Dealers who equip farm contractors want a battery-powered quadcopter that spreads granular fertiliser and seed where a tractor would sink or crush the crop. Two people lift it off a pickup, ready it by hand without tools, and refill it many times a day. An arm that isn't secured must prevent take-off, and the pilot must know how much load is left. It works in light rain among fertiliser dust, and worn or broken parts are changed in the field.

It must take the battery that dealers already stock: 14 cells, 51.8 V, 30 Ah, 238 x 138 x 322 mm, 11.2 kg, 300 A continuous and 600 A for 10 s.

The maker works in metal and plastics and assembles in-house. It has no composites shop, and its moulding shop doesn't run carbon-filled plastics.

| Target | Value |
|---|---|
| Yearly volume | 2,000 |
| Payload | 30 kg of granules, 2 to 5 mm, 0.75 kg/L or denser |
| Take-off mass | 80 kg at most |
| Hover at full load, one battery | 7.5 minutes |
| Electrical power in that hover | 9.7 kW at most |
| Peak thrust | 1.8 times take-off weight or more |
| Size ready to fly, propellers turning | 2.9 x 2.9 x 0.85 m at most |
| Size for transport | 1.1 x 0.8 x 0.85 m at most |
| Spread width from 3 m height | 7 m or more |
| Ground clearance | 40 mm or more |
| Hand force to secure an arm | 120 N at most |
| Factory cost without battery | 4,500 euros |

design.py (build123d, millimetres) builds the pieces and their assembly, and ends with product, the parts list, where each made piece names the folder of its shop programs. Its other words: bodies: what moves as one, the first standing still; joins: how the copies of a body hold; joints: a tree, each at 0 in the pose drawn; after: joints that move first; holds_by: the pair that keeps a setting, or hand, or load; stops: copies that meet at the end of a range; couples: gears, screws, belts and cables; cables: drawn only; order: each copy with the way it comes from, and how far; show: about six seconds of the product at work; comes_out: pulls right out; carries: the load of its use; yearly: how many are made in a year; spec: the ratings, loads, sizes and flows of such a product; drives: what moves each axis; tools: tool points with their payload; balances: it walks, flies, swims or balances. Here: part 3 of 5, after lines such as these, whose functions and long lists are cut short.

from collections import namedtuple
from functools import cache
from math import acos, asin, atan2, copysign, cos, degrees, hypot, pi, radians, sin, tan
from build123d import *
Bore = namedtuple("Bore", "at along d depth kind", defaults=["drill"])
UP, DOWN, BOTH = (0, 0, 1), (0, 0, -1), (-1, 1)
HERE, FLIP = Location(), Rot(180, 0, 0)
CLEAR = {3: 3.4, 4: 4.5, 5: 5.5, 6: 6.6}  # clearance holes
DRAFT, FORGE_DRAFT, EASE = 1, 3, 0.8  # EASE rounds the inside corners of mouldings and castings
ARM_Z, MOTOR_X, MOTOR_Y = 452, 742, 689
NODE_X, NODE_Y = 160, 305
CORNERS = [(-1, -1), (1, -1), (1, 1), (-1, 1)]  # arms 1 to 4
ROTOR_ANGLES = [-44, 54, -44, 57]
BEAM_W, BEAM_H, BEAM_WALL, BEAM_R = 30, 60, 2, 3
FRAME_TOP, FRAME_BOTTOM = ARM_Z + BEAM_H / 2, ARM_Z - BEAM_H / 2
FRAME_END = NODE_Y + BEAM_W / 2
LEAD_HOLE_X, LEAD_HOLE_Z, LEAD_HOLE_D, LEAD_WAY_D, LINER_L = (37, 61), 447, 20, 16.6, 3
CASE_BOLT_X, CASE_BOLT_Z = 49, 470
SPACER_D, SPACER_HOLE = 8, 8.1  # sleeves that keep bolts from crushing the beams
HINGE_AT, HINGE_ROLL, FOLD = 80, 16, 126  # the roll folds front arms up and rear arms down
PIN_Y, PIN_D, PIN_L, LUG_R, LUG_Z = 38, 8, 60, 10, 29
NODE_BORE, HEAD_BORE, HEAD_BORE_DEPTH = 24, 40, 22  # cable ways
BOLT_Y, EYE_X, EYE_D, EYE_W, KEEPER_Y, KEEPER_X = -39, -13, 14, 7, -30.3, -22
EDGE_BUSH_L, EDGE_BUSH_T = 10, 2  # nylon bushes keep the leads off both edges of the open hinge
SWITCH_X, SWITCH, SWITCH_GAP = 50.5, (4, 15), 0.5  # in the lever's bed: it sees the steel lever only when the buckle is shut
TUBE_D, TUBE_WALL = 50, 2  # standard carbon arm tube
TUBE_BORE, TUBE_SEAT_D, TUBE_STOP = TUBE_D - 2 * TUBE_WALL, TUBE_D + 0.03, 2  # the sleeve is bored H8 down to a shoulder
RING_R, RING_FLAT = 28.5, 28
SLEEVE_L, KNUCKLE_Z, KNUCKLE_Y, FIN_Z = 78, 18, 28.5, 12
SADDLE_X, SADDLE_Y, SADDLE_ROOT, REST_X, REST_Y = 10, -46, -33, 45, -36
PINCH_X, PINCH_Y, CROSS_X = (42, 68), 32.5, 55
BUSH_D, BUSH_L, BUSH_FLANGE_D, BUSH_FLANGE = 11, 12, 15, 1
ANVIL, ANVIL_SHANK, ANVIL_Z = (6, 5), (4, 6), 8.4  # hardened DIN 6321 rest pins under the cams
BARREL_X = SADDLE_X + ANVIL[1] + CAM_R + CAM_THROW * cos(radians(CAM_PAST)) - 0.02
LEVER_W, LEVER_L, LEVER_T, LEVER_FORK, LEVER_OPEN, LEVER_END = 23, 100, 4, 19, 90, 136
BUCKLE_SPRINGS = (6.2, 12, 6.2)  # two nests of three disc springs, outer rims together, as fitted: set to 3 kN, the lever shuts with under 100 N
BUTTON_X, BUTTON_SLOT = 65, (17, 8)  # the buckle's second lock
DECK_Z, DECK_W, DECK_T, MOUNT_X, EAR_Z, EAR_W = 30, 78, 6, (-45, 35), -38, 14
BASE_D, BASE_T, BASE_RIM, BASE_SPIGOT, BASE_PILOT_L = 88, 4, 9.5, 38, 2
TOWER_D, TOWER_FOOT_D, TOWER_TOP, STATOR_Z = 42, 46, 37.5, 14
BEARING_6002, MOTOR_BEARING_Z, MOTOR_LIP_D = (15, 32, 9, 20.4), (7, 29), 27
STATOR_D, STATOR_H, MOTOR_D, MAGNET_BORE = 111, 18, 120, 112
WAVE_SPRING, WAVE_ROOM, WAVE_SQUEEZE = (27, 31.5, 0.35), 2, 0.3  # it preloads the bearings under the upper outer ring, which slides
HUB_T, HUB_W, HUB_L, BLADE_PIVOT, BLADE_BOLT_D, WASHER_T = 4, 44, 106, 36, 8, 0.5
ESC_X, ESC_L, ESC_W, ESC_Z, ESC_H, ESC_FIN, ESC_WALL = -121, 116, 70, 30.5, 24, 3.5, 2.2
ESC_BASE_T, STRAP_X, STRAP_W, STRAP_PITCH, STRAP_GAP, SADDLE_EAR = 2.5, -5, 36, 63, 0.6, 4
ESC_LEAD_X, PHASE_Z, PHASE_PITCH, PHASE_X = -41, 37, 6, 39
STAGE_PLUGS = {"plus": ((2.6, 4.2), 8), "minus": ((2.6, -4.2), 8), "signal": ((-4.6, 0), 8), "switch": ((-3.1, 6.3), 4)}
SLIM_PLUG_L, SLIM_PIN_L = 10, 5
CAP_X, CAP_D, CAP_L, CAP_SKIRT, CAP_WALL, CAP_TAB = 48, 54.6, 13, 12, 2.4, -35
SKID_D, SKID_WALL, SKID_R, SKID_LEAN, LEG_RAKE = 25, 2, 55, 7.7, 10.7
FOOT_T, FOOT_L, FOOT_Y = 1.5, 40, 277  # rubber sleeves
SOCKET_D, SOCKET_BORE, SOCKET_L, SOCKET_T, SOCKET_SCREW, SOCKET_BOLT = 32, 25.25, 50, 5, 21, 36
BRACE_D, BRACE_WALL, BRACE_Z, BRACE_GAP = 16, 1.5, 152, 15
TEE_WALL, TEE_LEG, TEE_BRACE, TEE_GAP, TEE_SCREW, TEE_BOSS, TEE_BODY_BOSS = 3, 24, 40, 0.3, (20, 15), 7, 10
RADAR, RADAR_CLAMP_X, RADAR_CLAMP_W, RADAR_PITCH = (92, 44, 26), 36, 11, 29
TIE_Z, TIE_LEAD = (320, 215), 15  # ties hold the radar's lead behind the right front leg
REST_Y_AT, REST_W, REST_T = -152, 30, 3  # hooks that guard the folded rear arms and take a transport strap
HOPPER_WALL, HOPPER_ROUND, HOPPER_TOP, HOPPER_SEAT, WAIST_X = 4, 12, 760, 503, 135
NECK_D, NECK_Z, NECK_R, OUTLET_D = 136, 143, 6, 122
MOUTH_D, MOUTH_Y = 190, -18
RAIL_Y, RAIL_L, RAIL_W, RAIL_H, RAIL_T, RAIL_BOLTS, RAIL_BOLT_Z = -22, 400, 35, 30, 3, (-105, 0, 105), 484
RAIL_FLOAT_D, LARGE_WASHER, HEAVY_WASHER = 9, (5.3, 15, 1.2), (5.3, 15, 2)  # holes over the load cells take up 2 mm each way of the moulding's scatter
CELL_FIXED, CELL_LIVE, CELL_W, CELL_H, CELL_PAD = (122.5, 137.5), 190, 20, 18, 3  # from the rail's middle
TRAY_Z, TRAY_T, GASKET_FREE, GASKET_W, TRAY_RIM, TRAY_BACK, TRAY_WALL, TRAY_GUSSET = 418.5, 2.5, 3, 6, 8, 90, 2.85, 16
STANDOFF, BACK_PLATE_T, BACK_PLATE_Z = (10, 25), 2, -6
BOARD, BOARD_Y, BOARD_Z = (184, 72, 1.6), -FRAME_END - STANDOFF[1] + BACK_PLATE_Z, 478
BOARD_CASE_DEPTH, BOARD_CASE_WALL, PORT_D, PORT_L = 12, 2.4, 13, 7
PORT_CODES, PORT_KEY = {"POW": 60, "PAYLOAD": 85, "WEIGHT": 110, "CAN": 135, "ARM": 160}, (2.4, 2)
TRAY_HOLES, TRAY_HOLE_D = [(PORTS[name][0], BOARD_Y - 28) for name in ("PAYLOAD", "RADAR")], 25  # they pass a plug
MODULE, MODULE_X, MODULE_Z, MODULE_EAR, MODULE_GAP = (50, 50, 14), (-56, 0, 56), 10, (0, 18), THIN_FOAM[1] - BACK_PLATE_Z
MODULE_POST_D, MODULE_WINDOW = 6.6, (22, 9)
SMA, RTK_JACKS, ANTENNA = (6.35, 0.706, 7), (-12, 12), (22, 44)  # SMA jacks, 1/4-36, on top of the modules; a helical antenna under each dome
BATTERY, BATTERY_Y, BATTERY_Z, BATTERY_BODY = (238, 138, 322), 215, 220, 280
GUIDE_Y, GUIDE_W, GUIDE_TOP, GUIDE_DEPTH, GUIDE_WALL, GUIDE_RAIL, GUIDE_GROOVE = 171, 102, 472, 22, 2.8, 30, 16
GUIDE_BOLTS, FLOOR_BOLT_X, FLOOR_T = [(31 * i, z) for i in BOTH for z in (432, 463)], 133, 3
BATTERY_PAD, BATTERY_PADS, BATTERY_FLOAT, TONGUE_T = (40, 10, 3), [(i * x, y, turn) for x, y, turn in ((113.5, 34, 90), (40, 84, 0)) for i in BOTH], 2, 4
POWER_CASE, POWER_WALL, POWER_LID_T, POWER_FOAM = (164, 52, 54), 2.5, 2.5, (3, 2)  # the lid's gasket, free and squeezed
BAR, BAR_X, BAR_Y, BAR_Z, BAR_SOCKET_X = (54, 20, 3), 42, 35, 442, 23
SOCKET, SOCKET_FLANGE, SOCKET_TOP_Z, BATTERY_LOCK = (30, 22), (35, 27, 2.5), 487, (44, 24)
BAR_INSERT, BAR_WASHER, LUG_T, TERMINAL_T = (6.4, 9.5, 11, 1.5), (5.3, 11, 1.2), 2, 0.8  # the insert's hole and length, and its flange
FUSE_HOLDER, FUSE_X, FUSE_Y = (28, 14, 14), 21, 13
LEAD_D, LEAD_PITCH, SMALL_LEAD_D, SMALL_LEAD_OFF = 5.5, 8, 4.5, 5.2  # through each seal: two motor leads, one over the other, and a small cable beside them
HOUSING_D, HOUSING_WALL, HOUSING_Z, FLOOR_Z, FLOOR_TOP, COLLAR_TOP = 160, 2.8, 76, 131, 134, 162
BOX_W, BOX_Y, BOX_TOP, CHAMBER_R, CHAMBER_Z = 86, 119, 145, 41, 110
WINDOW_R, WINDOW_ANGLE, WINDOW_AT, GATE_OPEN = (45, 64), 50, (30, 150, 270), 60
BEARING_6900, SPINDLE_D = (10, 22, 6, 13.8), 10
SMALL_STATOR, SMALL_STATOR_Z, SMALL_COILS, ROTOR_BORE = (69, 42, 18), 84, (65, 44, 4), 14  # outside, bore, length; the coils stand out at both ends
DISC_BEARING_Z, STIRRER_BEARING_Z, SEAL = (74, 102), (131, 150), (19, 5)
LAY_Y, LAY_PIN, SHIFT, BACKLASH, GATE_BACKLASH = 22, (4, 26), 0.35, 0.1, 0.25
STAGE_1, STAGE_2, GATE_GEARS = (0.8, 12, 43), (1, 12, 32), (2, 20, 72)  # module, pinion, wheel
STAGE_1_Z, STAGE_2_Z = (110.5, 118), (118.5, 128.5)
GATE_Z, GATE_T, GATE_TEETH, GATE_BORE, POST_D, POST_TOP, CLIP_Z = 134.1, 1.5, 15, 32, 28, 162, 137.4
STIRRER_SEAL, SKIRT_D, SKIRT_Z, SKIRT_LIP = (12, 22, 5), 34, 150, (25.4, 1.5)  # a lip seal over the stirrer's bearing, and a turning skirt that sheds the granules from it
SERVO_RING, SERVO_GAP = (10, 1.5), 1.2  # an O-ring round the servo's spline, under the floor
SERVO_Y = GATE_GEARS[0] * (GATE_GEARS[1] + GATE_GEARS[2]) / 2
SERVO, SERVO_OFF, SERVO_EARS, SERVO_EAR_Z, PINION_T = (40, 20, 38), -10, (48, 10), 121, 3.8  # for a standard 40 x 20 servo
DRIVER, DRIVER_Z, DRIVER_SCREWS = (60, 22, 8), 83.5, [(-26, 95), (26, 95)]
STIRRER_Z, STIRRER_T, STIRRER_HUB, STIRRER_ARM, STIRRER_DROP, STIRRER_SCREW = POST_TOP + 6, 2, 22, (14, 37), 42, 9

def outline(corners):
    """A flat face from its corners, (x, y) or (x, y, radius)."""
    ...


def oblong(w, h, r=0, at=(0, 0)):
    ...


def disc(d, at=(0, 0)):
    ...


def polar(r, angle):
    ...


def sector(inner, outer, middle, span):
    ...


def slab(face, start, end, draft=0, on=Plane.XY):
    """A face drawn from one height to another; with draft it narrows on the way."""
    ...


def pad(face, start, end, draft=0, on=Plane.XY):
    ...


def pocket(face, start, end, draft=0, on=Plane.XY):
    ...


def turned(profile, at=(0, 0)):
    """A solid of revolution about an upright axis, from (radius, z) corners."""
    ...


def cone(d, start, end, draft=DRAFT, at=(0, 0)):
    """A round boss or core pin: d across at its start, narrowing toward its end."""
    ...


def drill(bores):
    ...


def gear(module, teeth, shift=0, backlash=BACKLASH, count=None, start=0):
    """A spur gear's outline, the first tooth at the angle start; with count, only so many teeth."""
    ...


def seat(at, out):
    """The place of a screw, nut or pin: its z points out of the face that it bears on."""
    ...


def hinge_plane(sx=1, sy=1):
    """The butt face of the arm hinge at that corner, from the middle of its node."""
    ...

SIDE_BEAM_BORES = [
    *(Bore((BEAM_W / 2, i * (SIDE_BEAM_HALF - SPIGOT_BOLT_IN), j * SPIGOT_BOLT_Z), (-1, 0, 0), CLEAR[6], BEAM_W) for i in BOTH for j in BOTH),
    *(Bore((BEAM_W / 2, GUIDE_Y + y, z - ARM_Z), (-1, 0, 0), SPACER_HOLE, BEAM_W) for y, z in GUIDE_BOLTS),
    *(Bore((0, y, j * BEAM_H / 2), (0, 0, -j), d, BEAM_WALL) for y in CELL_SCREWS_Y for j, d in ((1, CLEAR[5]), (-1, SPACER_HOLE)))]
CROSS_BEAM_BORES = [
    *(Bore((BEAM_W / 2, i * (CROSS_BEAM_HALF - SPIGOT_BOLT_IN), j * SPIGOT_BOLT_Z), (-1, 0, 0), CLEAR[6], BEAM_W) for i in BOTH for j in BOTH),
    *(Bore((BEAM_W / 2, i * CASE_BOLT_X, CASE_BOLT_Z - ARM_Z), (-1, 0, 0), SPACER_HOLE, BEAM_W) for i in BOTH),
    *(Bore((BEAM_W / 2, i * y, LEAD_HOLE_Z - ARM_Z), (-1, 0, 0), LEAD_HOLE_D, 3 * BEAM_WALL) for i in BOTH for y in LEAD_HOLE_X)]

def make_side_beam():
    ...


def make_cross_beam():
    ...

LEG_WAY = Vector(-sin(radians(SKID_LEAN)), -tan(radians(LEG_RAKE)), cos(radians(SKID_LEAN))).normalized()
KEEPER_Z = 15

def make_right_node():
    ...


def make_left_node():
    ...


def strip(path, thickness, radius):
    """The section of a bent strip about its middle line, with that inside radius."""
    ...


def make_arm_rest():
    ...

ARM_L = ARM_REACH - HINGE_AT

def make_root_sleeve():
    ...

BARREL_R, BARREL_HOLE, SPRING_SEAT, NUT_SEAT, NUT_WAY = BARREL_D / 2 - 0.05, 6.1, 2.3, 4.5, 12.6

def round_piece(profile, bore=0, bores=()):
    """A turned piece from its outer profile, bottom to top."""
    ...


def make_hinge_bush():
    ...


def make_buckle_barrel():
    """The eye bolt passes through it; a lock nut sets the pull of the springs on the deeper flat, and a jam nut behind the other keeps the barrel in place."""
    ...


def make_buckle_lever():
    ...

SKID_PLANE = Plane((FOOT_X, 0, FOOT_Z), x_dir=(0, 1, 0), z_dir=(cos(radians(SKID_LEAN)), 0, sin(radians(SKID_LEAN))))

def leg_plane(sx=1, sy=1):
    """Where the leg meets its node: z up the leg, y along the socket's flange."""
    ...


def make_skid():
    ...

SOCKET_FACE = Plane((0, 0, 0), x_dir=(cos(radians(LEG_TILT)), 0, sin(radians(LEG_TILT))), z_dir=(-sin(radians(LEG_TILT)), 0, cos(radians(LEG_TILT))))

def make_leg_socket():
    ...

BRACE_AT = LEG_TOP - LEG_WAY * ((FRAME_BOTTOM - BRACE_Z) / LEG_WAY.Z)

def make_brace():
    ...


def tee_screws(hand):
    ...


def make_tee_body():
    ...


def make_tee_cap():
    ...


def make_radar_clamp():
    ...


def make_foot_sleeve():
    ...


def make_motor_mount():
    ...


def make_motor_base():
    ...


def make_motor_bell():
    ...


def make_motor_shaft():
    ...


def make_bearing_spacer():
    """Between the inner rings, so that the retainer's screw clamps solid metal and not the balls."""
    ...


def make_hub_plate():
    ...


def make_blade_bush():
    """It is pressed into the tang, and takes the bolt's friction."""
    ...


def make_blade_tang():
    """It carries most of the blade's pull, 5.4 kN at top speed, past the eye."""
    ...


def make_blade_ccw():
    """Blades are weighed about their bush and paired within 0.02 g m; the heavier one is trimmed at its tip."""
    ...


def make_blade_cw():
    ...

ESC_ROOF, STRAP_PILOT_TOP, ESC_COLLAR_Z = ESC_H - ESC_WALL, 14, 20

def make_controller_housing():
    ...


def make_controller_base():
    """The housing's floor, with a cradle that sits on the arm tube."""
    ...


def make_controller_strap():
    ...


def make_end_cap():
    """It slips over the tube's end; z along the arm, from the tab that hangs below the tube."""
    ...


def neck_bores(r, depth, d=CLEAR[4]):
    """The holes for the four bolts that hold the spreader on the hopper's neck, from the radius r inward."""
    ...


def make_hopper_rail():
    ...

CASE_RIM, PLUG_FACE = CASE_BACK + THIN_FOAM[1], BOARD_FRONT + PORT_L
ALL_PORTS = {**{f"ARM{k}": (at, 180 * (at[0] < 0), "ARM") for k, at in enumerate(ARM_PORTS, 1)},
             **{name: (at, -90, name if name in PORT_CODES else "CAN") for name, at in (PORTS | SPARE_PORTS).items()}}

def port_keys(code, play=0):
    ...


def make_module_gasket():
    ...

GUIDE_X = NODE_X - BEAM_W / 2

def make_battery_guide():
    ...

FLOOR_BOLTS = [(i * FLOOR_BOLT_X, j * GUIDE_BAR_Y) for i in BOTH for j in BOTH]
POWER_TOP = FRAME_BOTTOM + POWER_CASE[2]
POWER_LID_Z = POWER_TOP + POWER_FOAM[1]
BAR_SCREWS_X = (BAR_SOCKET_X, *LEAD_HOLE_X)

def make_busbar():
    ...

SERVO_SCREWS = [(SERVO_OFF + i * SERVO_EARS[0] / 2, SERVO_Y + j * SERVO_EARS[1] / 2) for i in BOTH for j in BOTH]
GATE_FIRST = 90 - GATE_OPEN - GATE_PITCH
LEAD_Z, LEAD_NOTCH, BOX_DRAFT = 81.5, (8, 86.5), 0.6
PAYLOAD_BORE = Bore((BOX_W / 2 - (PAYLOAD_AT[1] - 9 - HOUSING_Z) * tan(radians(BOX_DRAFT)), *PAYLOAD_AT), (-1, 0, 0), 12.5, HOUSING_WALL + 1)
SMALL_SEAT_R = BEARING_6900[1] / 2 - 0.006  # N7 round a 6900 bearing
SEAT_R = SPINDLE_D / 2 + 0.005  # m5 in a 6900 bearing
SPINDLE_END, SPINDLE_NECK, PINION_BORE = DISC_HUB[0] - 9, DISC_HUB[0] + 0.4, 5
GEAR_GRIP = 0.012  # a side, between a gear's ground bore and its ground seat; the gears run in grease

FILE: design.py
def spur(module, teeth, shift, bore, z0, z1):
    with BuildPart() as part:
        pad(gear(module, teeth, shift), z0, z1)
        pocket(disc(bore), z0, z1)
    return part.part


def make_motor_pinion():
    return spur(*STAGE_1[:2], SHIFT, PINION_BORE, *STAGE_1_Z)


LAY_TOP, LAY_BORE, LAY_HUB_D = STAGE_2_Z[1] + 0.3, LAY_PIN[0] + 0.05, 9
LAY_FACE, LAY_L = LAY_TOP - STAGE_1_Z[1], LAY_TOP - CHAMBER_Z - 0.2
LAY_HUB = [(LAY_HUB_D / 2 - 0.4, LAY_L), (LAY_HUB_D / 2 + GEAR_GRIP, LAY_L - 0.8), (LAY_HUB_D / 2 + GEAR_GRIP, LAY_FACE)]


def hubbed(module, teeth, shift, bore, z0, hub):
    """A gear with a hub, given by its profile from its end down to the teeth."""
    with BuildPart() as part:
        pad(gear(module, teeth, shift), z0, hub[-1][1])
        add(turned([(0, hub[0][1]), *hub, (0, hub[-1][1])]))
        pocket(disc(bore), z0, hub[0][1])
    return part.part


def make_lay_pinion():
    """It runs on the lay pin, hub down; the lay wheel is pressed onto the hub."""
    return hubbed(*STAGE_2[:2], SHIFT, LAY_BORE, 0, LAY_HUB)


def make_lay_wheel():
    return spur(STAGE_1[0], STAGE_1[2], -SHIFT, LAY_HUB_D, *STAGE_1_Z)


WHEEL_BORE, WHEEL_HUB_D, WHEEL_TOP = 8, 13.6, STIRRER_BEARING_Z[0] - 0.1
WHEEL_HUB, WHEEL_SEAT_R = [(WHEEL_HUB_D / 2, WHEEL_TOP), (WHEEL_HUB_D / 2, STAGE_2_Z[1] + 0.8), (WHEEL_HUB_D / 2 + 0.8, STAGE_2_Z[1])], WHEEL_BORE / 2 + GEAR_GRIP


def make_stirrer_wheel():
    return hubbed(STAGE_2[0], STAGE_2[2], -SHIFT, WHEEL_BORE, STAGE_2_Z[0], WHEEL_HUB)


STIRRER_SHOULDER, HEAD_UNDER, SEAL_RUN_R = STIRRER_BEARING_Z[1] + BEARING_6900[2], POST_TOP + 0.8, STIRRER_SEAL[0] / 2
STIRRER_SHAFT_PROFILE = [(WHEEL_BORE / 2 - 0.4, STAGE_2_Z[0]), (WHEEL_SEAT_R, STAGE_2_Z[0] + 0.8), (WHEEL_SEAT_R, WHEEL_TOP), (4.6, WHEEL_TOP),
                         (SEAT_R, WHEEL_TOP + 0.5), (SEAT_R, STIRRER_SHOULDER), (SEAL_RUN_R - 0.3, STIRRER_SHOULDER), (SEAL_RUN_R, STIRRER_SHOULDER + 0.5),
                         (SEAL_RUN_R, HEAD_UNDER), (POST_D / 2, HEAD_UNDER), (POST_D / 2, STIRRER_Z - SKIRT_LIP[1]), (SKIRT_LIP[0] / 2 - 0.1, STIRRER_Z - SKIRT_LIP[1]),
                         (SKIRT_LIP[0] / 2 - 0.1, STIRRER_Z), (3.9, STIRRER_Z), (3.9, STIRRER_Z + STIRRER_T)]
STIRRER_SHAFT_BORES = [Bore((i * (STIRRER_SCREW + 0.5), 0, STIRRER_Z), DOWN, 4, STIRRER_Z - HEAD_UNDER, "tap") for i in BOTH]


def make_stirrer_shaft():
    return round_piece(STIRRER_SHAFT_PROFILE, bores=STIRRER_SHAFT_BORES)


SKIRT_INSIDE = [(POST_D / 2 + 0.9, SKIRT_Z), (POST_D / 2 + 0.4, SKIRT_Z + 0.5), (POST_D / 2 + 0.4, HEAD_UNDER), (POST_D / 2 + 0.05, HEAD_UNDER + 0.5),
                (POST_D / 2 + 0.05, STIRRER_Z - SKIRT_LIP[1]), (SKIRT_LIP[0] / 2, STIRRER_Z - SKIRT_LIP[1]), (SKIRT_LIP[0] / 2, STIRRER_Z)]


def make_shaft_skirt():
    """Its lip is clamped between the shaft's head and the stirrer."""
    with BuildPart() as part:
        add(turned([*SKIRT_INSIDE, (SKIRT_D / 2, STIRRER_Z), (SKIRT_D / 2, SKIRT_Z)]))
    return part.part


CLIP_GROOVE = (26.6, 1.6)  # for a DIN 471 circlip on 28 mm
POST_PROFILE = [(17, FLOOR_Z - 1.5), (17, FLOOR_Z), (POST_D / 2 + 0.04, FLOOR_Z), (POST_D / 2 + 0.04, FLOOR_TOP - 0.5), (POST_D / 2 - 0.05, FLOOR_TOP),
                (POST_D / 2 - 0.05, POST_TOP - 0.8), (POST_D / 2 - 0.6, POST_TOP)]
POST_INSIDE = [(SMALL_SEAT_R + 0.5, POST_TOP), (SMALL_SEAT_R, POST_TOP - 0.5), (SMALL_SEAT_R, STIRRER_BEARING_Z[1]), (9, STIRRER_BEARING_Z[1]), (9, STIRRER_BEARING_Z[0] + BEARING_6900[2]),
               (SMALL_SEAT_R, STIRRER_BEARING_Z[0] + BEARING_6900[2]), (SMALL_SEAT_R, FLOOR_Z - 1.5)]


def make_bearing_post():
    with BuildPart() as part:
        add(turned([*POST_PROFILE, *POST_INSIDE]))
        pocket(disc(POST_D + 1) - disc(CLIP_GROOVE[0]), CLIP_Z, CLIP_Z + CLIP_GROOVE[1])
    return part.part


GATE_BUSH_PROFILE = [(GATE_BORE / 2 - 0.12, FLOOR_TOP), (GATE_BORE / 2 - 0.12, GATE_Z + GATE_T + 0.2), (19, GATE_Z + GATE_T + 0.2), (19, CLIP_Z)]


def make_gate_bush():
    return round_piece(GATE_BUSH_PROFILE, POST_D)


def make_gate():
    with BuildPart() as part:
        with BuildSketch():
            add(gear(GATE_GEARS[0], GATE_GEARS[2], backlash=GATE_BACKLASH, count=GATE_TEETH, start=GATE_FIRST))
            Circle(GATE_BORE / 2, mode=Mode.SUBTRACT)
            add([sector(*WINDOW_R, angle - GATE_OPEN, WINDOW_ANGLE) for angle in WINDOW_AT], mode=Mode.SUBTRACT)
        extrude(amount=GATE_T)
    return part.part


def make_gate_pinion():
    with BuildPart() as part:
        pad(gear(*GATE_GEARS[:2], backlash=GATE_BACKLASH), 0, PINION_T)
        pocket(disc(5.86), 0, 2.6)  # the servo's 25-tooth spline
        pocket(disc(CLEAR[3]), 0, PINION_T)
    return part.part


STIRRER_BEND = STIRRER_HUB + 3
STIRRER_PATH = [(STIRRER_HUB - 1, STIRRER_T / 2), (STIRRER_BEND, STIRRER_T / 2), (STIRRER_BEND + STIRRER_ARM[1] * cos(radians(STIRRER_DROP)), STIRRER_T / 2 - STIRRER_ARM[1] * sin(radians(STIRRER_DROP)))]
STIRRER_HOLES = [((0, 0), 8), *((b.at[:2], CLEAR[4]) for b in STIRRER_SHAFT_BORES)]


def stirrer_hub():
    return outline([polar(STIRRER_HUB / cos(pi / 8), 22.5 + 45 * k) for k in range(8)]) - [disc(d, at) for at, d in STIRRER_HOLES]


def make_stirrer():
    with BuildPart() as part:
        pad(stirrer_hub(), 0, STIRRER_T)
        for k in range(4):
            add(Rot(0, 0, 90 * k) * slab(strip(STIRRER_PATH, STIRRER_T, STIRRER_T), -STIRRER_ARM[0] / 2, STIRRER_ARM[0] / 2, on=Plane.XZ))
    return part.part


# Bought parts

CAP_HEADS = {3: (5.5, 3, 2.5), 4: (7, 4, 3), 5: (8.5, 5, 4)}  # ISO 4762: diameter, height, key
BUTTON_HEADS = {3: (5.7, 1.65, 2), 4: (7.6, 2.2, 2.5), 5: (9.5, 2.75, 3), 6: (10.5, 3.3, 4)}  # ISO 7380
PAN_HEADS = {2.9: (5.5, 2.4), 3.5: (6.6, 2.9), 4.2: (8, 3.4)}
LOCK_NUTS = {4: (7, 3.2, 5), 5: (8, 4.7, 6.2), 6: (10, 5.2, 7)}  # ISO 10511: across flats, body, height


def hexagon(across):
    return outline([polar(across / 2 / cos(pi / 6), 60 * k) for k in range(6)])


@cache
def cap_screw(d, length):
    head, height, key = CAP_HEADS[d]
    with BuildPart() as part:
        add(turned([(0, -length), (0.38 * d, -length), (d / 2, 0.12 * d - length), (d / 2, 0), (head / 2, 0), (head / 2, 0.9 * height), (head / 2 - 0.4, height), (0, height)]))
        pocket(hexagon(key), height, 0.45 * height)
    return part.part


@cache
def button_screw(d, length):
    head, height, key = BUTTON_HEADS[d]
    with BuildPart() as part:
        add(turned([(0, -length), (0.38 * d, -length), (d / 2, 0.12 * d - length), (d / 2, 0), (head / 2, 0), (head / 2, 0.15 * height), (0.4 * head, 0.6 * height), (0.22 * head, height), (0, height)]))
        pocket(hexagon(key), height, 0.4 * height)
    return part.part

@cache
def tapping_screw(d, length):
    head, height = PAN_HEADS[d]
    with BuildPart() as part:
        add(turned([(0, -length), (0.1 * d, -length), (d / 2, 0.8 * d - length), (d / 2, 0), (head / 2, 0), (head / 2, 0.55 * height), (0.34 * head, height), (0, height)]))
        for w, h in ((d, 0.8), (0.8, d)):
            pocket(oblong(w, h), height, 0.4 * height)
    return part.part


@cache
def lock_nut(d):
    across, body, height = LOCK_NUTS[d]
    with BuildPart() as part:
        pad(hexagon(across), 0, body)
        add(cone(0.94 * across, body, height, 18))
        pocket(disc(d), 0, height)
    return part.part


def make_jam_nut():
    with BuildPart() as part:
        pad(hexagon(LOCK_NUTS[6][0]) - disc(6), 0, 3)
    return part.part


@cache
def ring(bore, d, height, z=0):
    with BuildPart() as part:
        pad(disc(d) - disc(bore) if bore else disc(d), z, z + height)
    return part.part


@cache
def race(seat_d, other_d, width):
    """A bearing's ring, its edges broken at the seat; the row of balls is drawn as a ridge in the outer ring."""
    r, middle, track = other_d / 2, width / 2, width / 10
    with BuildPart() as part:
        add(turned([(seat_d / 2, 0, 0.3), (r, 0), (r, middle - track), (r - track, middle), (r, middle + track), (r, width), (seat_d / 2, width, 0.3)]))
    return part.part


def inner_ring(size):
    return race(size[0], size[3], size[2])


def outer_ring(size):
    return race(size[1], size[3] + 0.1, size[2])


def dowel(d, length):
    return round_piece([(0.4 * d, 0), (d / 2, 0.1 * d), (d / 2, length - 0.1 * d), (0.4 * d, length)])


TUBE_PAST = CAP_X + CAP_L - CAP_WALL


def make_arm_tube():
    """x from the tube's axis under the motor; the root's holes are rolled both ways with the hinge, so that all four tubes are alike."""
    with BuildPart() as part:
        pad(disc(TUBE_D) - disc(TUBE_BORE), TUBE_STOP - ARM_L, TUBE_PAST, on=Plane.YZ)
        chamfer(part.edges().filter_by(GeomType.CIRCLE).group_by(SortBy.RADIUS)[-1], EASE)
        drill([Bore((0, TUBE_D, 0), (0, -1, 0), 4.1, 2 * TUBE_D), Bore((ESC_X + ESC_LEAD_X, 0, TUBE_D), DOWN, LEAD_HOLE_D, TUBE_D)])
        for i in BOTH:
            for x, angle, d in ((CROSS_X, 90, 5.1), (SWITCH_X, 0, SWITCH[0] + 0.5)):
                way = Vector(0, *polar(1, angle + i * HINGE_ROLL))
                drill([Bore(Vector(x - ARM_L, 0, 0) - way * TUBE_D, way, d, 2 * TUBE_D)])
    return part.part


def edge_bush(d):
    """z into its hole, from a rounded mouth."""
    r = d / 2 - 0.05
    with BuildPart() as part:
        add(turned([(r, 0), (r, EDGE_BUSH_L), (r - EDGE_BUSH_T, EDGE_BUSH_L, 1), (r - EDGE_BUSH_T, 0, 1.8)]))
    return part.part


def make_wave_spring():
    bore, d, t = WAVE_SPRING
    crests = [(x * d / 4, WAVE_ROOM + WAVE_SQUEEZE - t / 2 if x % 2 else t / 2) for x in range(-3, 4)]
    with BuildPart() as part:
        pad(strip([(x + i * 0.5, z) for x, z in crests for i in BOTH], t, 1), -d, d, on=Plane.XZ)
        add(slab(disc(d) - disc(bore), -1, 2 * WAVE_ROOM), mode=Mode.INTERSECT)
    return part.part


EYE_BOLT_L, EYE_BOLT_THREAD = 55, 43


def make_eye_bolt():
    with BuildPart() as part:
        pad(disc(EYE_D), -EYE_W / 2, EYE_W / 2)
        pad(disc(6), 0, EYE_BOLT_L, on=Plane.YZ)
        pocket(disc(6.1), -EYE_W, EYE_W)
    return part.part


def make_anvil():
    (head, height), (shank, length) = ANVIL, ANVIL_SHANK
    return round_piece([(shank / 2 - 0.4, -length), (shank / 2, 1 - length), (shank / 2, 0), (head / 2, 0), (head / 2, height - 0.2), (head / 2 - 0.2, height)])


BLADE_BOLT_L, SHOULDER_THREAD = 20, 11


@cache
def shoulder_screw(length):
    """ISO 7379, 8 mm with an M6 thread."""
    end = -length - SHOULDER_THREAD
    with BuildPart() as part:
        add(turned([(0, end), (2.4, end), (3, end + 0.6), (3, -length), (3.7, -length), (3.98, 0.3 - length), (3.98, 0), (6.5, 0), (6.5, 5), (6, 5.5), (0, 5.5)]))
        pocket(hexagon(4), 5.5, 2.2)
    return part.part


BUTTON_STUD, BUTTON_NECK, LOCK_NECK = 9, LEVER_T + 0.05, TONGUE_T + 2 * BATTERY_FLOAT


def button_stud(neck):
    return round_piece([(2, -BUTTON_STUD), (2.5, 0.5 - BUTTON_STUD), (2.5, 0), (3.05, 0), (3.05, neck), (1.5, neck), (1.5, neck + 4)])


def button_wing(neck):
    with BuildPart() as part:
        pad(oblong(5, 12, 2), neck, neck + 7, 5)
        pocket(disc(3.05), neck, neck + 4.05)
    return part.part


def block(w, d, z0, z1, r=0):
    with BuildPart() as part:
        pad(oblong(w, d, r), z0, z1)
    return part.part


def make_stator():
    lamination, slots = STATOR_Z + 2, 24
    with BuildPart() as part:
        pad(disc(STATOR_D), lamination, lamination + STATOR_H)
        with BuildSketch(Plane.XY.offset(lamination)):
            with PolarLocations(STATOR_D / 2 - 8, slots, 180 / slots):
                Rectangle(18, 2)
            add([sector(25, 33, 60 * k + 30, 42) for k in range(6)])
        extrude(amount=STATOR_H, mode=Mode.SUBTRACT)
        with BuildSketch(Plane.XY.offset(lamination - 3)):
            with PolarLocations(45, slots):
                Rectangle(15, 7.5)
        extrude(amount=STATOR_H + 6)
        pad(disc(TOWER_FOOT_D), STATOR_Z, lamination)
        pad(oblong(3, 3 * PHASE_PITCH, at=(-35.5, 0)), BASE_T + 0.8, lamination)
        pocket(disc(TOWER_D), 0, 40)
    return part.part


STAGE_Z, PHASE_PLUG = ESC_ROOF - 11, (12, 3 * PHASE_PITCH + 2, 7)
SOFT_GRIP = 0.3  # on the diameter of a plug's soft barrel


def keyed(d, key):
    """A barrel's outline with a flat, at the angle that codes it."""
    return disc(d) - Rot(0, 0, key) * oblong(d, d, at=(0.88 * d, 0))


def slim_plug(d, key, female=False):
    """z along its lead, from the face that it seats on."""
    with BuildPart() as part:
        pad(disc(d), 0, SLIM_PLUG_L)
        if female:
            pocket(keyed(0.75 * d - SOFT_GRIP, key), 0, SLIM_PIN_L + 0.5)
        else:
            pad(keyed(0.75 * d + SOFT_GRIP, key), 0, -SLIM_PIN_L)
    return part.part


def slim_socket(place, d, key):
    return place * slab(keyed(0.75 * d, key), 0, -SLIM_PIN_L - 0.5)


STAGE_SEATS = {name: Pos(ESC_LEAD_X + x, y, STAGE_Z) * FLIP for name, ((x, y), _) in STAGE_PLUGS.items()}
STAGE_KEYS = {"plus": 0, "minus": 0, "signal": 180, "switch": 180}


def make_power_stage():
    """Plus is a pin here and minus a socket, so that the two can't be changed over."""
    with BuildPart() as part:
        pad(oblong(98, 46, 3), STAGE_Z, ESC_ROOF)
        pad(oblong(6, PHASE_PLUG[1], at=(PHASE_X - 3, 0)), PHASE_Z - ESC_Z - PHASE_PLUG[2] / 2, STAGE_Z)
        pocket(oblong(PHASE_PLUG[1] - 3, 4, 1.5, (0, PHASE_Z - ESC_Z)), PHASE_X, PHASE_X - 4, on=Plane.YZ)
        add(STAGE_SEATS["plus"] * slab(keyed(0.75 * STAGE_PLUGS["plus"][1], STAGE_KEYS["plus"]), 0, SLIM_PIN_L))
        add([slim_socket(STAGE_SEATS[name], STAGE_PLUGS[name][1], STAGE_KEYS[name]) for name in ("minus", "signal", "switch")], mode=Mode.SUBTRACT)
    return part.part


def make_phase_plug():
    length, width, height = PHASE_PLUG
    with BuildPart() as part:
        pad(oblong(width, height, 2), 0, length, on=Plane.YZ)
        pad(oblong(width - 3 + SOFT_GRIP, 4 + SOFT_GRIP, 1.5), 0, -3.5, on=Plane.YZ)
    return part.part


def make_load_cell():
    """y toward its live end, from the rail's middle."""
    start, end = CELL_FIXED[0] - 8, CELL_LIVE + 8
    with BuildPart() as part:
        pad(oblong(CELL_W, end - start, at=(0, (start + end) / 2)), CELL_PAD, CELL_H - CELL_PAD)
        pad(oblong(CELL_W, 30, at=(0, start + 15)), 0, CELL_PAD)
        pad(oblong(CELL_W, 16, at=(0, CELL_LIVE)), CELL_H - CELL_PAD, CELL_H)
        pocket(oblong(22, 8, 3.9, (CELL_LIVE - 27, CELL_H / 2)), -CELL_W, CELL_W, on=Plane.YZ)
        drill([Bore((0, y, 0), UP, 5, CELL_H) for y in (*CELL_FIXED, CELL_LIVE)])
    return part.part


RADAR_SCREWS = [(i * RADAR_CLAMP_X, j * RADAR_PITCH / 2) for i in BOTH for j in BOTH]


def make_radar():
    top = -BRACE_D / 2 - 1
    with BuildPart() as part:
        pad(oblong(*RADAR[:2], 8), top, top - RADAR[2], 4)
        fillet(part.edges().group_by(Axis.Z)[0], 3)
        for i in BOTH:
            pad(oblong(RADAR_CLAMP_W, RADAR_PITCH + 10, 4, (i * RADAR_CLAMP_X, 0)), top, -STRAP_GAP)
        pocket(disc(BRACE_D), -RADAR[0], RADAR[0], on=Plane.YZ)
        drill([Bore((x, y, -STRAP_GAP), DOWN, 3, 10) for x, y in RADAR_SCREWS])
    return part.part


MODULE_SEAT, MODULE_TOP = MODULE_GAP + 1.5, Plane((0, MODULE[1] / 2, -MODULE_GAP - MODULE[2] / 2), x_dir=(1, 0, 0), z_dir=(0, 1, 0))


def module(jacks=()):
    with BuildPart() as part:
        pad(oblong(*MODULE[:2], 4), -MODULE_GAP, -MODULE_GAP - MODULE[2])
        chamfer(part.edges().group_by(Axis.Z)[0], 1.5)
        for j in BOTH:
            pad(disc(MODULE_POST_D, (0, j * MODULE_EAR[1])), -MODULE_GAP, 0)
            drill([Bore((0, j * MODULE_EAR[1], 0), DOWN, 3.2, MODULE_SEAT), Bore((0, j * MODULE_EAR[1], -MODULE_SEAT), DOWN, 6, 20)])
        for x in jacks:
            pad(disc(SMA[0], (x, 0)), 0, SMA[2], on=MODULE_TOP)
    return part.part


SMA_NUT, COAX_Z, RADIO_L = (1.5, 9), 12, 34


def sma_plug(d, top):
    """z from the foot of its jack."""
    with BuildPart() as part:
        pad(hexagon(8), *SMA_NUT)
        add(cone(d, SMA_NUT[1], top, 2))
        pocket(disc(SMA[0]), SMA_NUT[0], SMA[2])
    return part.part


def make_antenna():
    d, length = ANTENNA
    return round_piece([(d / 2 - 1, -length), (d / 2, 1 - length), (d / 2, -8), (d / 2 - 2.5, 0)])


def make_standoff():
    with BuildPart() as part:
        pad(hexagon(STANDOFF[0]) - disc(6), 0, STANDOFF[1])
    return part.part


PLUG_L, SOCKET_TOP = 13, BOARD_CASE_DEPTH + 3


def plug(reach, width, length, code=None):
    """A plug whose soft barrel seals in its collar, below the keyways; the lead leaves toward +x, at reach."""
    with BuildPart() as part:
        pad(disc(PORT_D + 0.5), SOCKET_TOP, PLUG_FACE)
        pad(oblong(reach + 8, width, 5, (reach / 2 - 4, 0)), PLUG_FACE, PLUG_FACE + length, 6)
        for key in port_keys(code, 0.3) if code else ():
            pad(key, PLUG_FACE, PLUG_FACE - PORT_KEY[1] + 0.2)
    return part.part


def cable_seal(small):
    """z into the power case, from the liner's end; x toward the small cable."""
    holes = [*(disc(LEAD_D, (0, j * LEAD_PITCH / 2)) for j in BOTH), *[disc(SMALL_LEAD_D, (SMALL_LEAD_OFF, 0))] * small]
    with BuildPart() as part:
        pad(disc(LEAD_WAY_D + 0.9) - holes, 0, LINER_L + POWER_WALL)
    return part.part


def make_lead_grommet():
    """It slides up the notch, between the spreader's neck and its box; the guard holds it there."""
    (width, top), y, groove, lip = LEAD_NOTCH, HOUSING_D / 2 - 1.3, 2.4, 1.2
    with BuildPart() as part:
        pad(oblong(width + 0.4, groove, at=(0, y)), HOUSING_Z, top + 0.2)
        for j in BOTH:
            pad(oblong(width + 3, lip, at=(0, y + j * (groove + lip) / 2)), HOUSING_Z, top + 1.5)
        drill([Bore((0, y - 5, LEAD_Z), (0, 1, 0), 4, 10)])
    return part.part


def o_ring(bore, cord):
    with BuildPart() as part:
        Torus((bore + cord) / 2, cord / 2)
    return part.part


def grommet(bore):
    r, top = TRAY_HOLE_D / 2, TRAY_T + 1.5
    return round_piece([(r - 0.5, -2), (r + 1.2, -0.6), (r + 1.2, 0), (r + 0.1, 0), (r + 0.1, TRAY_T), (r + 2.5, TRAY_T), (r + 2.5, top)], bore)


def make_cable_tie():
    """Round a leg and the lead that runs down it."""
    with BuildPart() as part:
        pad(outline([(0, -6), (TIE_LEAD + 3, -3, 2), (TIE_LEAD + 3, 3, 2), (0, 6)]) + disc(SKID_D + 2), -2, 2)
        pocket(oblong(6, 4.2, 2, (TIE_LEAD - 1, 0)) + disc(SKID_D), -2, 2)
    return part.part


PANEL_NUT_T = 3


def make_payload_socket():
    """M12 x 1, fitted from the front; z out of the wall."""
    with BuildPart() as part:
        pad(disc(12), -9, 12)
        pad(hexagon(15), 0, 3)
    return part.part


def make_panel_nut():
    with BuildPart() as part:
        pad(hexagon(15) - disc(12), 0, PANEL_NUT_T)
    return part.part


PAYLOAD_ELBOW = (20, 22)


def make_payload_plug():
    with BuildPart() as part:
        pad(disc(15), 3, 26)
        pad(disc(10, (0, PAYLOAD_ELBOW[0])), 0, -PAYLOAD_ELBOW[1], on=Plane.XZ)
        pocket(disc(12), 3, 12)
    return part.part


BATTERY_FOOT, SOCKET_BLADES = BATTERY_Z + BATTERY_PAD[2], [(x, 14) for x in (-10.5, -3.5, 3.5, 10.5)]  # two blades a pole


def make_battery():
    width, depth, height = BATTERY
    head_z, tongue_z = (z + BATTERY_FLOAT - BATTERY_FOOT for z in (SOCKET_TOP_Z, POWER_LID_Z + POWER_LID_T))
    over = FRAME_END - BATTERY_Y
    with BuildPart() as part:
        pad(oblong(width, depth, 10), 0, BATTERY_BODY)
        for i in BOTH:
            pocket(oblong(10, GUIDE_GROOVE + 2 * GUIDE_WALL + 1, at=(i * (GUIDE_X - GUIDE_RAIL + 4.5), GUIDE_Y - BATTERY_Y)), 0, BATTERY_BODY)
        for k in range(6):
            pocket(oblong(170, 6, at=(0, depth / 2)), 25 + 30 * k, 41 + 30 * k)
        pad(oblong(56, over + 50, 8, (0, (over + 50) / 2)), head_z, head_z + 22)
        pad(oblong(6, 26, at=(26, over + BATTERY_LOCK[1])), tongue_z, head_z)
        pad(oblong(32, 26, 2, (BATTERY_LOCK[0] - 3, over + BATTERY_LOCK[1])), tongue_z, tongue_z + TONGUE_T)
        pocket(oblong(*BUTTON_SLOT, 2, (BATTERY_LOCK[0], over + BATTERY_LOCK[1])), tongue_z, tongue_z + TONGUE_T)
        for x, length in SOCKET_BLADES:
            pocket(oblong(3, length, at=(x, over + BAR_Y)), head_z, head_z + 18)
        pad(strip([(-60, BATTERY_BODY), (-52, height - 5), (52, height - 5), (60, BATTERY_BODY)], 10, 6), 12, 36, on=Plane.XZ)
    return part.part


DATA_SEAT = Plane((-SOCKET[0] / 2, -3, 465), x_dir=(0, 1, 0), z_dir=(-1, 0, 0)).location


def make_battery_socket():
    z = BAR_Z + BAR[2]
    with BuildPart() as part:
        pad(oblong(*SOCKET, 2), z, SOCKET_TOP_Z)
        pad(oblong(*SOCKET_FLANGE[:2], 3), POWER_TOP - SOCKET_FLANGE[2], POWER_TOP)
        pad(oblong(2 * BAR_SOCKET_X + 13, 14, 3), z, z + LUG_T)
        for x, length in SOCKET_BLADES:
            pad(oblong(3, length, at=(x, 0)), SOCKET_TOP_Z, SOCKET_TOP_Z + 17)
        for i in BOTH:
            pocket(disc(CLEAR[5], (i * BAR_SOCKET_X, 0)), z, z + LUG_T)
        add(slim_socket(DATA_SEAT, STAGE_PLUGS["signal"][1], STAGE_KEYS["signal"]), mode=Mode.SUBTRACT)
    return part.part


LUG_L, TERMINAL_L = 22, 16


def cable_lug(thickness, barrel, length):
    """Its barrel points to -y, and stands on the palm's back."""
    with BuildPart() as part:
        pad(oblong(11, 17, 3, (0, -3)), 0, thickness)
        pad(disc(barrel - 0.1, (0, barrel / 2)), 10.5, length, on=Plane.XZ)
        pocket(disc(5.3), 0, thickness)
    return part.part


def make_busbar_insert():
    d, length, flange, t = BAR_INSERT
    return round_piece([(d / 2, -length), (d / 2, -t), (flange / 2, -t), (flange / 2, 0)], 5)


def make_servo():
    with BuildPart() as part:
        pad(oblong(*SERVO[:2], 1.5, (SERVO_OFF, 0)), FLOOR_Z - SERVO_GAP - SERVO[2], FLOOR_Z - SERVO_GAP)
        pad(disc(SERVO_RING[0]), FLOOR_Z - SERVO_GAP, FLOOR_Z - 0.2)
        pad(oblong(SERVO_EARS[0] + 7, SERVO[1] - 2, 2, (SERVO_OFF, 0)), SERVO_EAR_Z, SERVO_EAR_Z + 2.5)
        drill([Bore((x, y - SERVO_Y, SERVO_EAR_Z), UP, 3.2, 2.5) for x, y in SERVO_SCREWS])
        pocket(disc(6), FLOOR_Z - 6, FLOOR_Z)
    return part.part


SPLINE_TOP = GATE_Z + 2.6


def make_servo_output():
    return round_piece([(2.96, FLOOR_Z - 5.9), (2.96, SPLINE_TOP)], bores=[Bore((0, 0, SPLINE_TOP), DOWN, 3, 7)])


def make_spreader_stator():
    (d, bore, length), (coils, coil_bore, overhang) = SMALL_STATOR, SMALL_COILS
    with BuildPart() as part:
        pad(disc(d) - disc(bore), 0, length)
        pad(disc(coils) - disc(coil_bore), -overhang, length + overhang)
    return part.part


def make_spreader_driver():
    """Potted, like the connector and the servo beside it, so that their box needs no gasket."""
    with BuildPart() as part:
        pad(oblong(*DRIVER[:2], 2), 0, 1.6)
        pad(oblong(44, DRIVER[1], 2), 1.6, DRIVER[2])
        drill([Bore((x, 0, 0), UP, 3.2, 1.6) for x, _ in DRIVER_SCREWS])
    return part.part


def make_circlip():
    with BuildPart() as part:
        pad(sector(CLIP_GROOVE[0] / 2, 16.5, 0, 335), 0, 1.5)
    return part.part


# Places

ARMS = range(4)
SLIDING_BUSH_Z, SPRING_WASHER_T = KNUCKLE_Z + BUSH_FLANGE + BUSH_L, 1.5


def node_place(k):
    sx, sy = CORNERS[k]
    return Pos(sx * NODE_X, sy * NODE_Y, ARM_Z) * (FLIP if sy < 0 else HERE)


def hinge_place(k):
    sx, sy = CORNERS[k]
    return Pos(sx * NODE_X, sy * NODE_Y, ARM_Z) * hinge_plane(sx, sy).location


def upright(k):
    """1 where the hinge's z axis points up, -1 where it points down."""
    return 1 if hinge_plane(*CORNERS[k]).z_dir.Z > 0 else -1


def on_hinge(k, x, y, z):
    """On the hinge, z above its middle (or below, if negative), facing away from the middle."""
    return hinge_place(k) * Pos(x, y, z * upright(k)) * (HERE if z * upright(k) > 0 else FLIP)


def pin_end(k, side):
    """Where the hinge pin's head (1) or its washer (-1) bears: on the sliding bush's flange, or on the other lug."""
    return side * (SLIDING_BUSH_Z + BUSH_FLANGE if side == -CORNERS[k][1] else LUG_Z)


def drive_place(k):
    sx, sy = CORNERS[k]
    return Plane((sx * MOTOR_X, sy * MOTOR_Y, ARM_Z), x_dir=hinge_plane(sx, sy).x_dir, z_dir=UP).location


def motor_place(k):
    return drive_place(k) * Pos(0, 0, DECK_Z)


def rotor_place(k):
    return Pos(motor_place(k).position) * Rot(0, 0, ROTOR_ANGLES[k])


def pivot_place(k, side):
    return rotor_place(k) * Rot(0, 0, 90 - 90 * side) * Pos(BLADE_PIVOT, 0, 0)


def esc_place(k):
    return drive_place(k) * Pos(ESC_X, 0, 0)


def stage_seat(k, name):
    return esc_place(k) * Pos(0, 0, ESC_Z) * STAGE_SEATS[name]


def leg_place(k):
    return leg_plane(*CORNERS[k]).location


def tee_place(k):
    """x along the brace and y up the leg; the tee's body lies on the +z side."""
    sx, sy = CORNERS[k]
    inward = Vector(-sx, 0, 0)
    return Plane((sx * BRACE_AT.X, sy * BRACE_AT.Y, BRACE_Z), x_dir=inward, z_dir=inward.cross(leg_plane(sx, sy).z_dir)).location


def point(place, *at):
    return tuple((place * Pos(*at)).position)


def way(place, *along):
    return tuple(Vector(point(place, *along)) - place.position)


def bolted(bores, place):
    """For each through hole: the seat of the screw's head, and that of its nut."""
    return [(place * seat(b.at, -Vector(b.along)), place * seat(Vector(b.at) + Vector(b.along) * b.depth, b.along)) for b in bores]


SIDE_BEAMS = [Pos(i * NODE_X, 0, ARM_Z) for i in BOTH]
CROSS_BEAMS = [Pos(0, j * NODE_Y, ARM_Z) * Rot(0, 0, 90 * j) for j in BOTH]
SPIGOT_BOLTS = [*bolted(CROSS_BEAM_BORES[:4], CROSS_BEAMS[0] * Rot(0, 0, 180)), *bolted(CROSS_BEAM_BORES[:4], CROSS_BEAMS[1] * Rot(0, 0, 180)),
                *bolted(SIDE_BEAM_BORES[:4], SIDE_BEAMS[0] * Rot(0, 0, 180)), *bolted(SIDE_BEAM_BORES[:4], SIDE_BEAMS[1])]
STANDOFF_SEATS, SPIGOT_NUT_SEATS = [nut for _, nut in SPIGOT_BOLTS[:4]], [nut for _, nut in SPIGOT_BOLTS[4:]]
SKIDS = [Rot(0, 0, 90 - 90 * i) * SKID_PLANE.location for i in BOTH]
SOCKET_BOLTS = [bolted([Bore((SOCKET_D / 2 + 0.3, 0, -SOCKET_BOLT), (-1, 0, 0), 5, SOCKET_D + 0.6)], leg_place(k))[0] for k in ARMS]
FRONT_LEG = leg_plane(1, -1)
TIES = [Plane(FRONT_LEG.origin - FRONT_LEG.z_dir * ((FRAME_BOTTOM - z) / LEG_WAY.Z), x_dir=FRONT_LEG.z_dir.cross(Vector(1, 0, 0)), z_dir=FRONT_LEG.z_dir).location for z in TIE_Z]
RADAR_PLACE = Pos(0, -BRACE_AT.Y, BRACE_Z)
CELLS = [Pos(sx * NODE_X, RAIL_Y, FRAME_TOP) * Rot(0, 0, 90 - 90 * sy) for sx, sy in CORNERS]
RAILS = [Pos(i * WAIST_X, RAIL_Y, HOPPER_SEAT) * Rot(0, 0, 90 - 90 * i) * FLIP for i in BOTH]
RAIL_BOLT_SEATS = [pair for place in RAILS for pair in bolted([Bore((RAIL_T, y, HOPPER_SEAT - RAIL_BOLT_Z), (-1, 0, 0), 5, RAIL_T + HOPPER_WALL + LARGE_WASHER[2]) for y in RAIL_BOLTS], place)]
GUIDES = [Plane((i * GUIDE_X, GUIDE_Y, 0), x_dir=(0, i, 0), z_dir=(i, 0, 0)).location for i in BOTH]
GUIDE_BOLT_SEATS = [pair for place in GUIDES for pair in bolted([Bore((x, z, -GUIDE_WALL), UP, 5, GUIDE_WALL + BEAM_W + 1) for x, z in GUIDE_BOLTS], place)]
FLOOR_PLACE = Pos(0, GUIDE_Y, BATTERY_Z - FLOOR_T)
FLOOR_BOLT_SEATS = bolted([Bore((x, y, 0), UP, 5, FLOOR_T + GUIDE_WALL + 0.16) for x, y in FLOOR_BOLTS], FLOOR_PLACE)
CASE_BOLT_SEATS = bolted([Bore((i * CASE_BOLT_X, y, CASE_BOLT_Z), (0, 1, 0), 5, wall + BEAM_W + 1)
                          for y, wall in ((-FRAME_END - TRAY_WALL, TRAY_WALL), (FRAME_END - BEAM_W, POWER_WALL + 0.14)) for i in BOTH], HERE)
WASHER_SEATS = [nut * Pos(0, 0, -1) for _, nut in (*GUIDE_BOLT_SEATS, *CASE_BOLT_SEATS)]
SPACER_SEATS = [*WASHER_SEATS[:-2], *(head for head, _ in CASE_BOLT_SEATS[-2:])]
CELL_SCREW_SEATS = [place * Pos(0, y, -BEAM_H) * FLIP for place in CELLS for y in CELL_FIXED]
POWER_PLACE = Pos(0, FRAME_END, 0)
BAR_SCREW_PLACES = [POWER_PLACE * Pos(i * x, BAR_Y, BAR_Z) for x in BAR_SCREWS_X for i in BOTH]
BAR_TOP = BAR[2] + LUG_T
TERMINAL_SEATS = [place * Pos(0, 0, BAR_TOP + (TERMINAL_T if k < 2 else LUG_T)) for k, place in enumerate(BAR_SCREW_PLACES)]
SEAL_SEATS = [Plane((i * x, FRAME_END - LINER_L, LEAD_HOLE_Z), x_dir=(-i, 0, 0), z_dir=(0, 1, 0)).location for x in LEAD_HOLE_X for i in BOTH]
BATTERY_LOCK_PLACE = POWER_PLACE * Pos(*BATTERY_LOCK, POWER_LID_Z + POWER_LID_T)
BUTTONS = [hinge_place(k) * Plane((BUTTON_X, REST_Y, 0), x_dir=(1, 0, 0), z_dir=(0, -1, 0)).location for k in ARMS]
BOARD_PLACE = Plane((0, BOARD_Y, BOARD_Z), x_dir=(1, 0, 0), z_dir=(0, -1, 0)).location
PORT_PLACES = {name: BOARD_PLACE * Pos(*at) * Rot(0, 0, turn) for name, (at, turn, _) in ALL_PORTS.items()}
MODULE_PLACES = [BOARD_PLACE * Pos(x, MODULE_Z) for x in MODULE_X]
RADIO_JACK, COAX_JACKS = MODULE_PLACES[1] * MODULE_TOP.location, [MODULE_PLACES[2] * MODULE_TOP.location * Pos(x, 0) for x in RTK_JACKS]
NECK_BOLT_SEATS, RIVET_NUT_SEATS = ([head for head, _ in bolted(neck_bores(r, 0), HERE)] for r in (HOUSING_D / 2 - 0.28, NECK_D / 2))
PAYLOAD_PLACE = Plane(PAYLOAD_BORE.at, x_dir=(0, 1, 0), z_dir=(1, 0, 0)).location
LID_PLACE = Pos(0, MOUTH_Y, HOPPER_TOP)
LAY_PLACE = Pos(0, LAY_Y, 0) * Rot(0, 0, 270)
LAY_WHEEL_TURN = Rot(0, 0, 90 + 180 / STAGE_1[1])
PIVOTS = [pivot_place(k, side) for k in ARMS for side in BOTH]

if __name__ == "__main__":
    side_beam, cross_beam, left_node, right_node = make_side_beam(), make_cross_beam(), make_left_node(), make_right_node()
    arm_rest, skid, leg_socket, brace = make_arm_rest(), make_skid(), make_leg_socket(), make_brace()
    tee_body, tee_cap, radar_clamp, foot_sleeve = make_tee_body(), make_tee_cap(), make_radar_clamp(), make_foot_sleeve()
    root_sleeve, hinge_bush, hinge_pin, arm_tube = make_root_sleeve(), make_hinge_bush(), shoulder_screw(PIN_L), make_arm_tube()
    eye_bolt, buckle_barrel, buckle_lever, eye_pin, anvil = make_eye_bolt(), make_buckle_barrel(), make_buckle_lever(), dowel(6, 30), make_anvil()
    lever_stud, lever_wing, blade_bush, wave_spring, standoff = button_stud(BUTTON_NECK), button_wing(BUTTON_NECK), make_blade_bush(), make_wave_spring(), make_standoff()
    motor_mount, motor_base, motor_bell, motor_shaft = make_motor_mount(), make_motor_base(), make_motor_bell(), make_motor_shaft()
    stator, hub_plate, blade_bolt, end_cap = make_stator(), make_hub_plate(), shoulder_screw(BLADE_BOLT_L), make_end_cap()
    blade_ccw, blade_cw, power_stage, bearing_spacer = make_blade_ccw(), make_blade_cw(), make_power_stage(), make_bearing_spacer()

    controller_housing, controller_base, controller_strap = make_controller_housing(), make_controller_base(), make_controller_strap()
    load_cell, hopper_rail, battery_guide, busbar, busbar_insert = make_load_cell(), make_hopper_rail(), make_battery_guide(), make_busbar(), make_busbar_insert()
    motor_lug, ring_terminal, fuse_holder = cable_lug(LUG_T, LEAD_PITCH, LUG_L), cable_lug(TERMINAL_T, 5, TERMINAL_L), block(*FUSE_HOLDER[:2], 0, FUSE_HOLDER[2], 3)
    arm_plug, port_plug, port_cap, phase_plug = plug(17, 18, PLUG_L, "ARM"), plug(10, 16, PLUG_L, "CAN"), plug(8, 16, 3), make_phase_plug()
    slim = {name: slim_plug(d, STAGE_KEYS[name], name == "plus") for name, (_, d) in STAGE_PLUGS.items()}
    node_bush, tube_bush, inner_seal, outer_seal = edge_bush(HEAD_BORE), edge_bush(TUBE_BORE), cable_seal(True), cable_seal(False)
    cable_tie, jam_nut, module_gasket, antenna, coax_plug = make_cable_tie(), make_jam_nut(), make_module_gasket(), make_antenna(), sma_plug(7.4, COAX_Z + 3)
    battery_pad, blade_tang = block(*BATTERY_PAD[:2], 0, BATTERY_PAD[2], 1), make_blade_tang()
    small_bearings = [Pos(0, 0, z) for z in (*DISC_BEARING_Z, *STIRRER_BEARING_Z)]
    motor_bearings = [motor_place(k) * Pos(0, 0, z) for k in ARMS for z in MOTOR_BEARING_Z]
    pinches = [(k, x) for k in ARMS for x in PINCH_X]

    assembly = Compound(children=[
        *[place * side_beam for place in SIDE_BEAMS],  # Side beam
        *[place * cross_beam for place in CROSS_BEAMS],  # Cross beam
        *[node_place(k) * left_node for k in (0, 3)],  # Left node
        *[node_place(k) * right_node for k in (1, 2)],  # Right node
        *[head * button_screw(6, 40) for head, _ in SPIGOT_BOLTS],  # Spigot bolt
        *[nut * lock_nut(6) for nut in SPIGOT_NUT_SEATS],  # Spigot nut
        *[nut * standoff for nut in STANDOFF_SEATS],  # Standoff
        *[Pos(0, REST_Y_AT, 0) * Rot(0, 0, 90 - 90 * i) * arm_rest for i in BOTH],  # Arm rest
        *[place * load_cell for place in CELLS],  # Load cell
        *[place * Pos(0, 0, REST_T) * cap_screw(5, 75) for place in CELL_SCREW_SEATS[:4]],  # Rest screw
        *[place * cap_screw(5, 70) for place in CELL_SCREW_SEATS[4:]],  # Cell screw
        *[place * ring(5.3, SPACER_D, BEAM_H - BEAM_WALL, BEAM_WALL - BEAM_H) for place in CELL_SCREW_SEATS],  # Long spacer
        *[place * ring(5.3, SPACER_D, BEAM_W, -BEAM_W) for place in SPACER_SEATS],  # Spacer
        *[place * ring(5.3, 10, 1) for place in WASHER_SEATS[:-2]],  # Spacer washer
        *[place * ring(5.3, 10, 1) for place in WASHER_SEATS[-2:]],  # Sealing washer

        *[place * skid for place in SKIDS],  # Skid
        *[place * Pos(j * FOOT_Y, 0, 0) * Rot(0, 90, 0) * foot_sleeve for place in SKIDS for j in BOTH],  # Foot sleeve
        *[leg_place(k) * leg_socket for k in ARMS],  # Leg socket
        *[leg_place(k) * SOCKET_FACE.location * Pos(0, i * SOCKET_SCREW, -SOCKET_T) * FLIP * cap_screw(5, 14) for k in ARMS for i in BOTH],  # Socket screw
        *[head * button_screw(5, 40) for head, _ in SOCKET_BOLTS],  # Leg bolt
        *[nut * lock_nut(5) for _, nut in SOCKET_BOLTS],  # Leg nut
        *[Pos(0, j * BRACE_AT.Y, BRACE_Z) * brace for j in BOTH],  # Brace
        *[tee_place(k) * tee_body for k in ARMS],  # Tee body
        *[tee_place(k) * FLIP * tee_cap for k in ARMS],  # Tee cap
        *[tee_place(k) * FLIP * Pos(*at, TEE_BOSS) * tapping_screw(3.5, 16) for k in ARMS for at in tee_screws(-1)],  # Tee screw
        RADAR_PLACE * make_radar(),  # Radar-1
        *[RADAR_PLACE * Pos(i * RADAR_CLAMP_X, 0, 0) * radar_clamp for i in BOTH],  # Radar clamp
        *[RADAR_PLACE * Pos(*at, STRAP_GAP + SADDLE_EAR) * cap_screw(3, 12) for at in RADAR_SCREWS],  # Radar screw

        *[hinge_place(k) * root_sleeve for k in ARMS],  # Root sleeve
        *[on_hinge(k, 0, PIN_Y, z) * hinge_bush for k in ARMS for z in (-KNUCKLE_Z, KNUCKLE_Z, -CORNERS[k][1] * SLIDING_BUSH_Z)],  # Hinge bush
        *[on_hinge(k, 0, PIN_Y, pin_end(k, 1)) * hinge_pin for k in ARMS],  # Hinge pin
        *[on_hinge(k, 0, PIN_Y, pin_end(k, -1)) * ring(6.4, 14, SPRING_WASHER_T) for k in ARMS],  # Hinge washer
        *[on_hinge(k, 0, PIN_Y, pin_end(k, -1) - SPRING_WASHER_T) * lock_nut(6) for k in ARMS],  # Hinge nut
        *[drive_place(k) * arm_tube for k in ARMS],  # Arm tube
        *[on_hinge(k, x, PINCH_Y, KNUCKLE_Z) * button_screw(4, 45) for k, x in pinches],  # Sleeve screw
        *[on_hinge(k, x, PINCH_Y, -KNUCKLE_Z) * lock_nut(4) for k, x in pinches],  # Sleeve nut
        *[on_hinge(k, CROSS_X, 0, RING_FLAT) * cap_screw(5, 65) for k in ARMS],  # Root bolt
        *[on_hinge(k, CROSS_X, 0, -RING_FLAT) * lock_nut(5) for k in ARMS],  # Root nut
        *[hinge_place(k) * Pos(EYE_X, BOLT_Y, -KEEPER_Z) * eye_pin for k in ARMS],  # Eye pin
        *[hinge_place(k) * Pos(EYE_X, BOLT_Y, 0) * eye_bolt for k in ARMS],  # Eye bolt
        *[hinge_place(k) * Pos(BARREL_X, BOLT_Y, 0) * buckle_barrel for k in ARMS],  # Buckle barrel
        *[hinge_place(k) * Pos(BARREL_X + SPRING_SEAT, BOLT_Y, 0) * Rot(0, 90, 0) * ring(*BUCKLE_SPRINGS) for k in ARMS],  # Buckle spring
        *[hinge_place(k) * Pos(BARREL_X + SPRING_SEAT + BUCKLE_SPRINGS[2], BOLT_Y, 0) * Rot(0, 90, 0) * lock_nut(6) for k in ARMS],  # Buckle nut
        *[hinge_place(k) * Pos(BARREL_X - NUT_SEAT, BOLT_Y, 0) * Rot(0, -90, 0) * jam_nut for k in ARMS],  # Jam nut
        *[hinge_place(k) * seat((SADDLE_X, BOLT_Y, j * ANVIL_Z), (1, 0, 0)) * anvil for k in ARMS for j in BOTH],  # Anvil
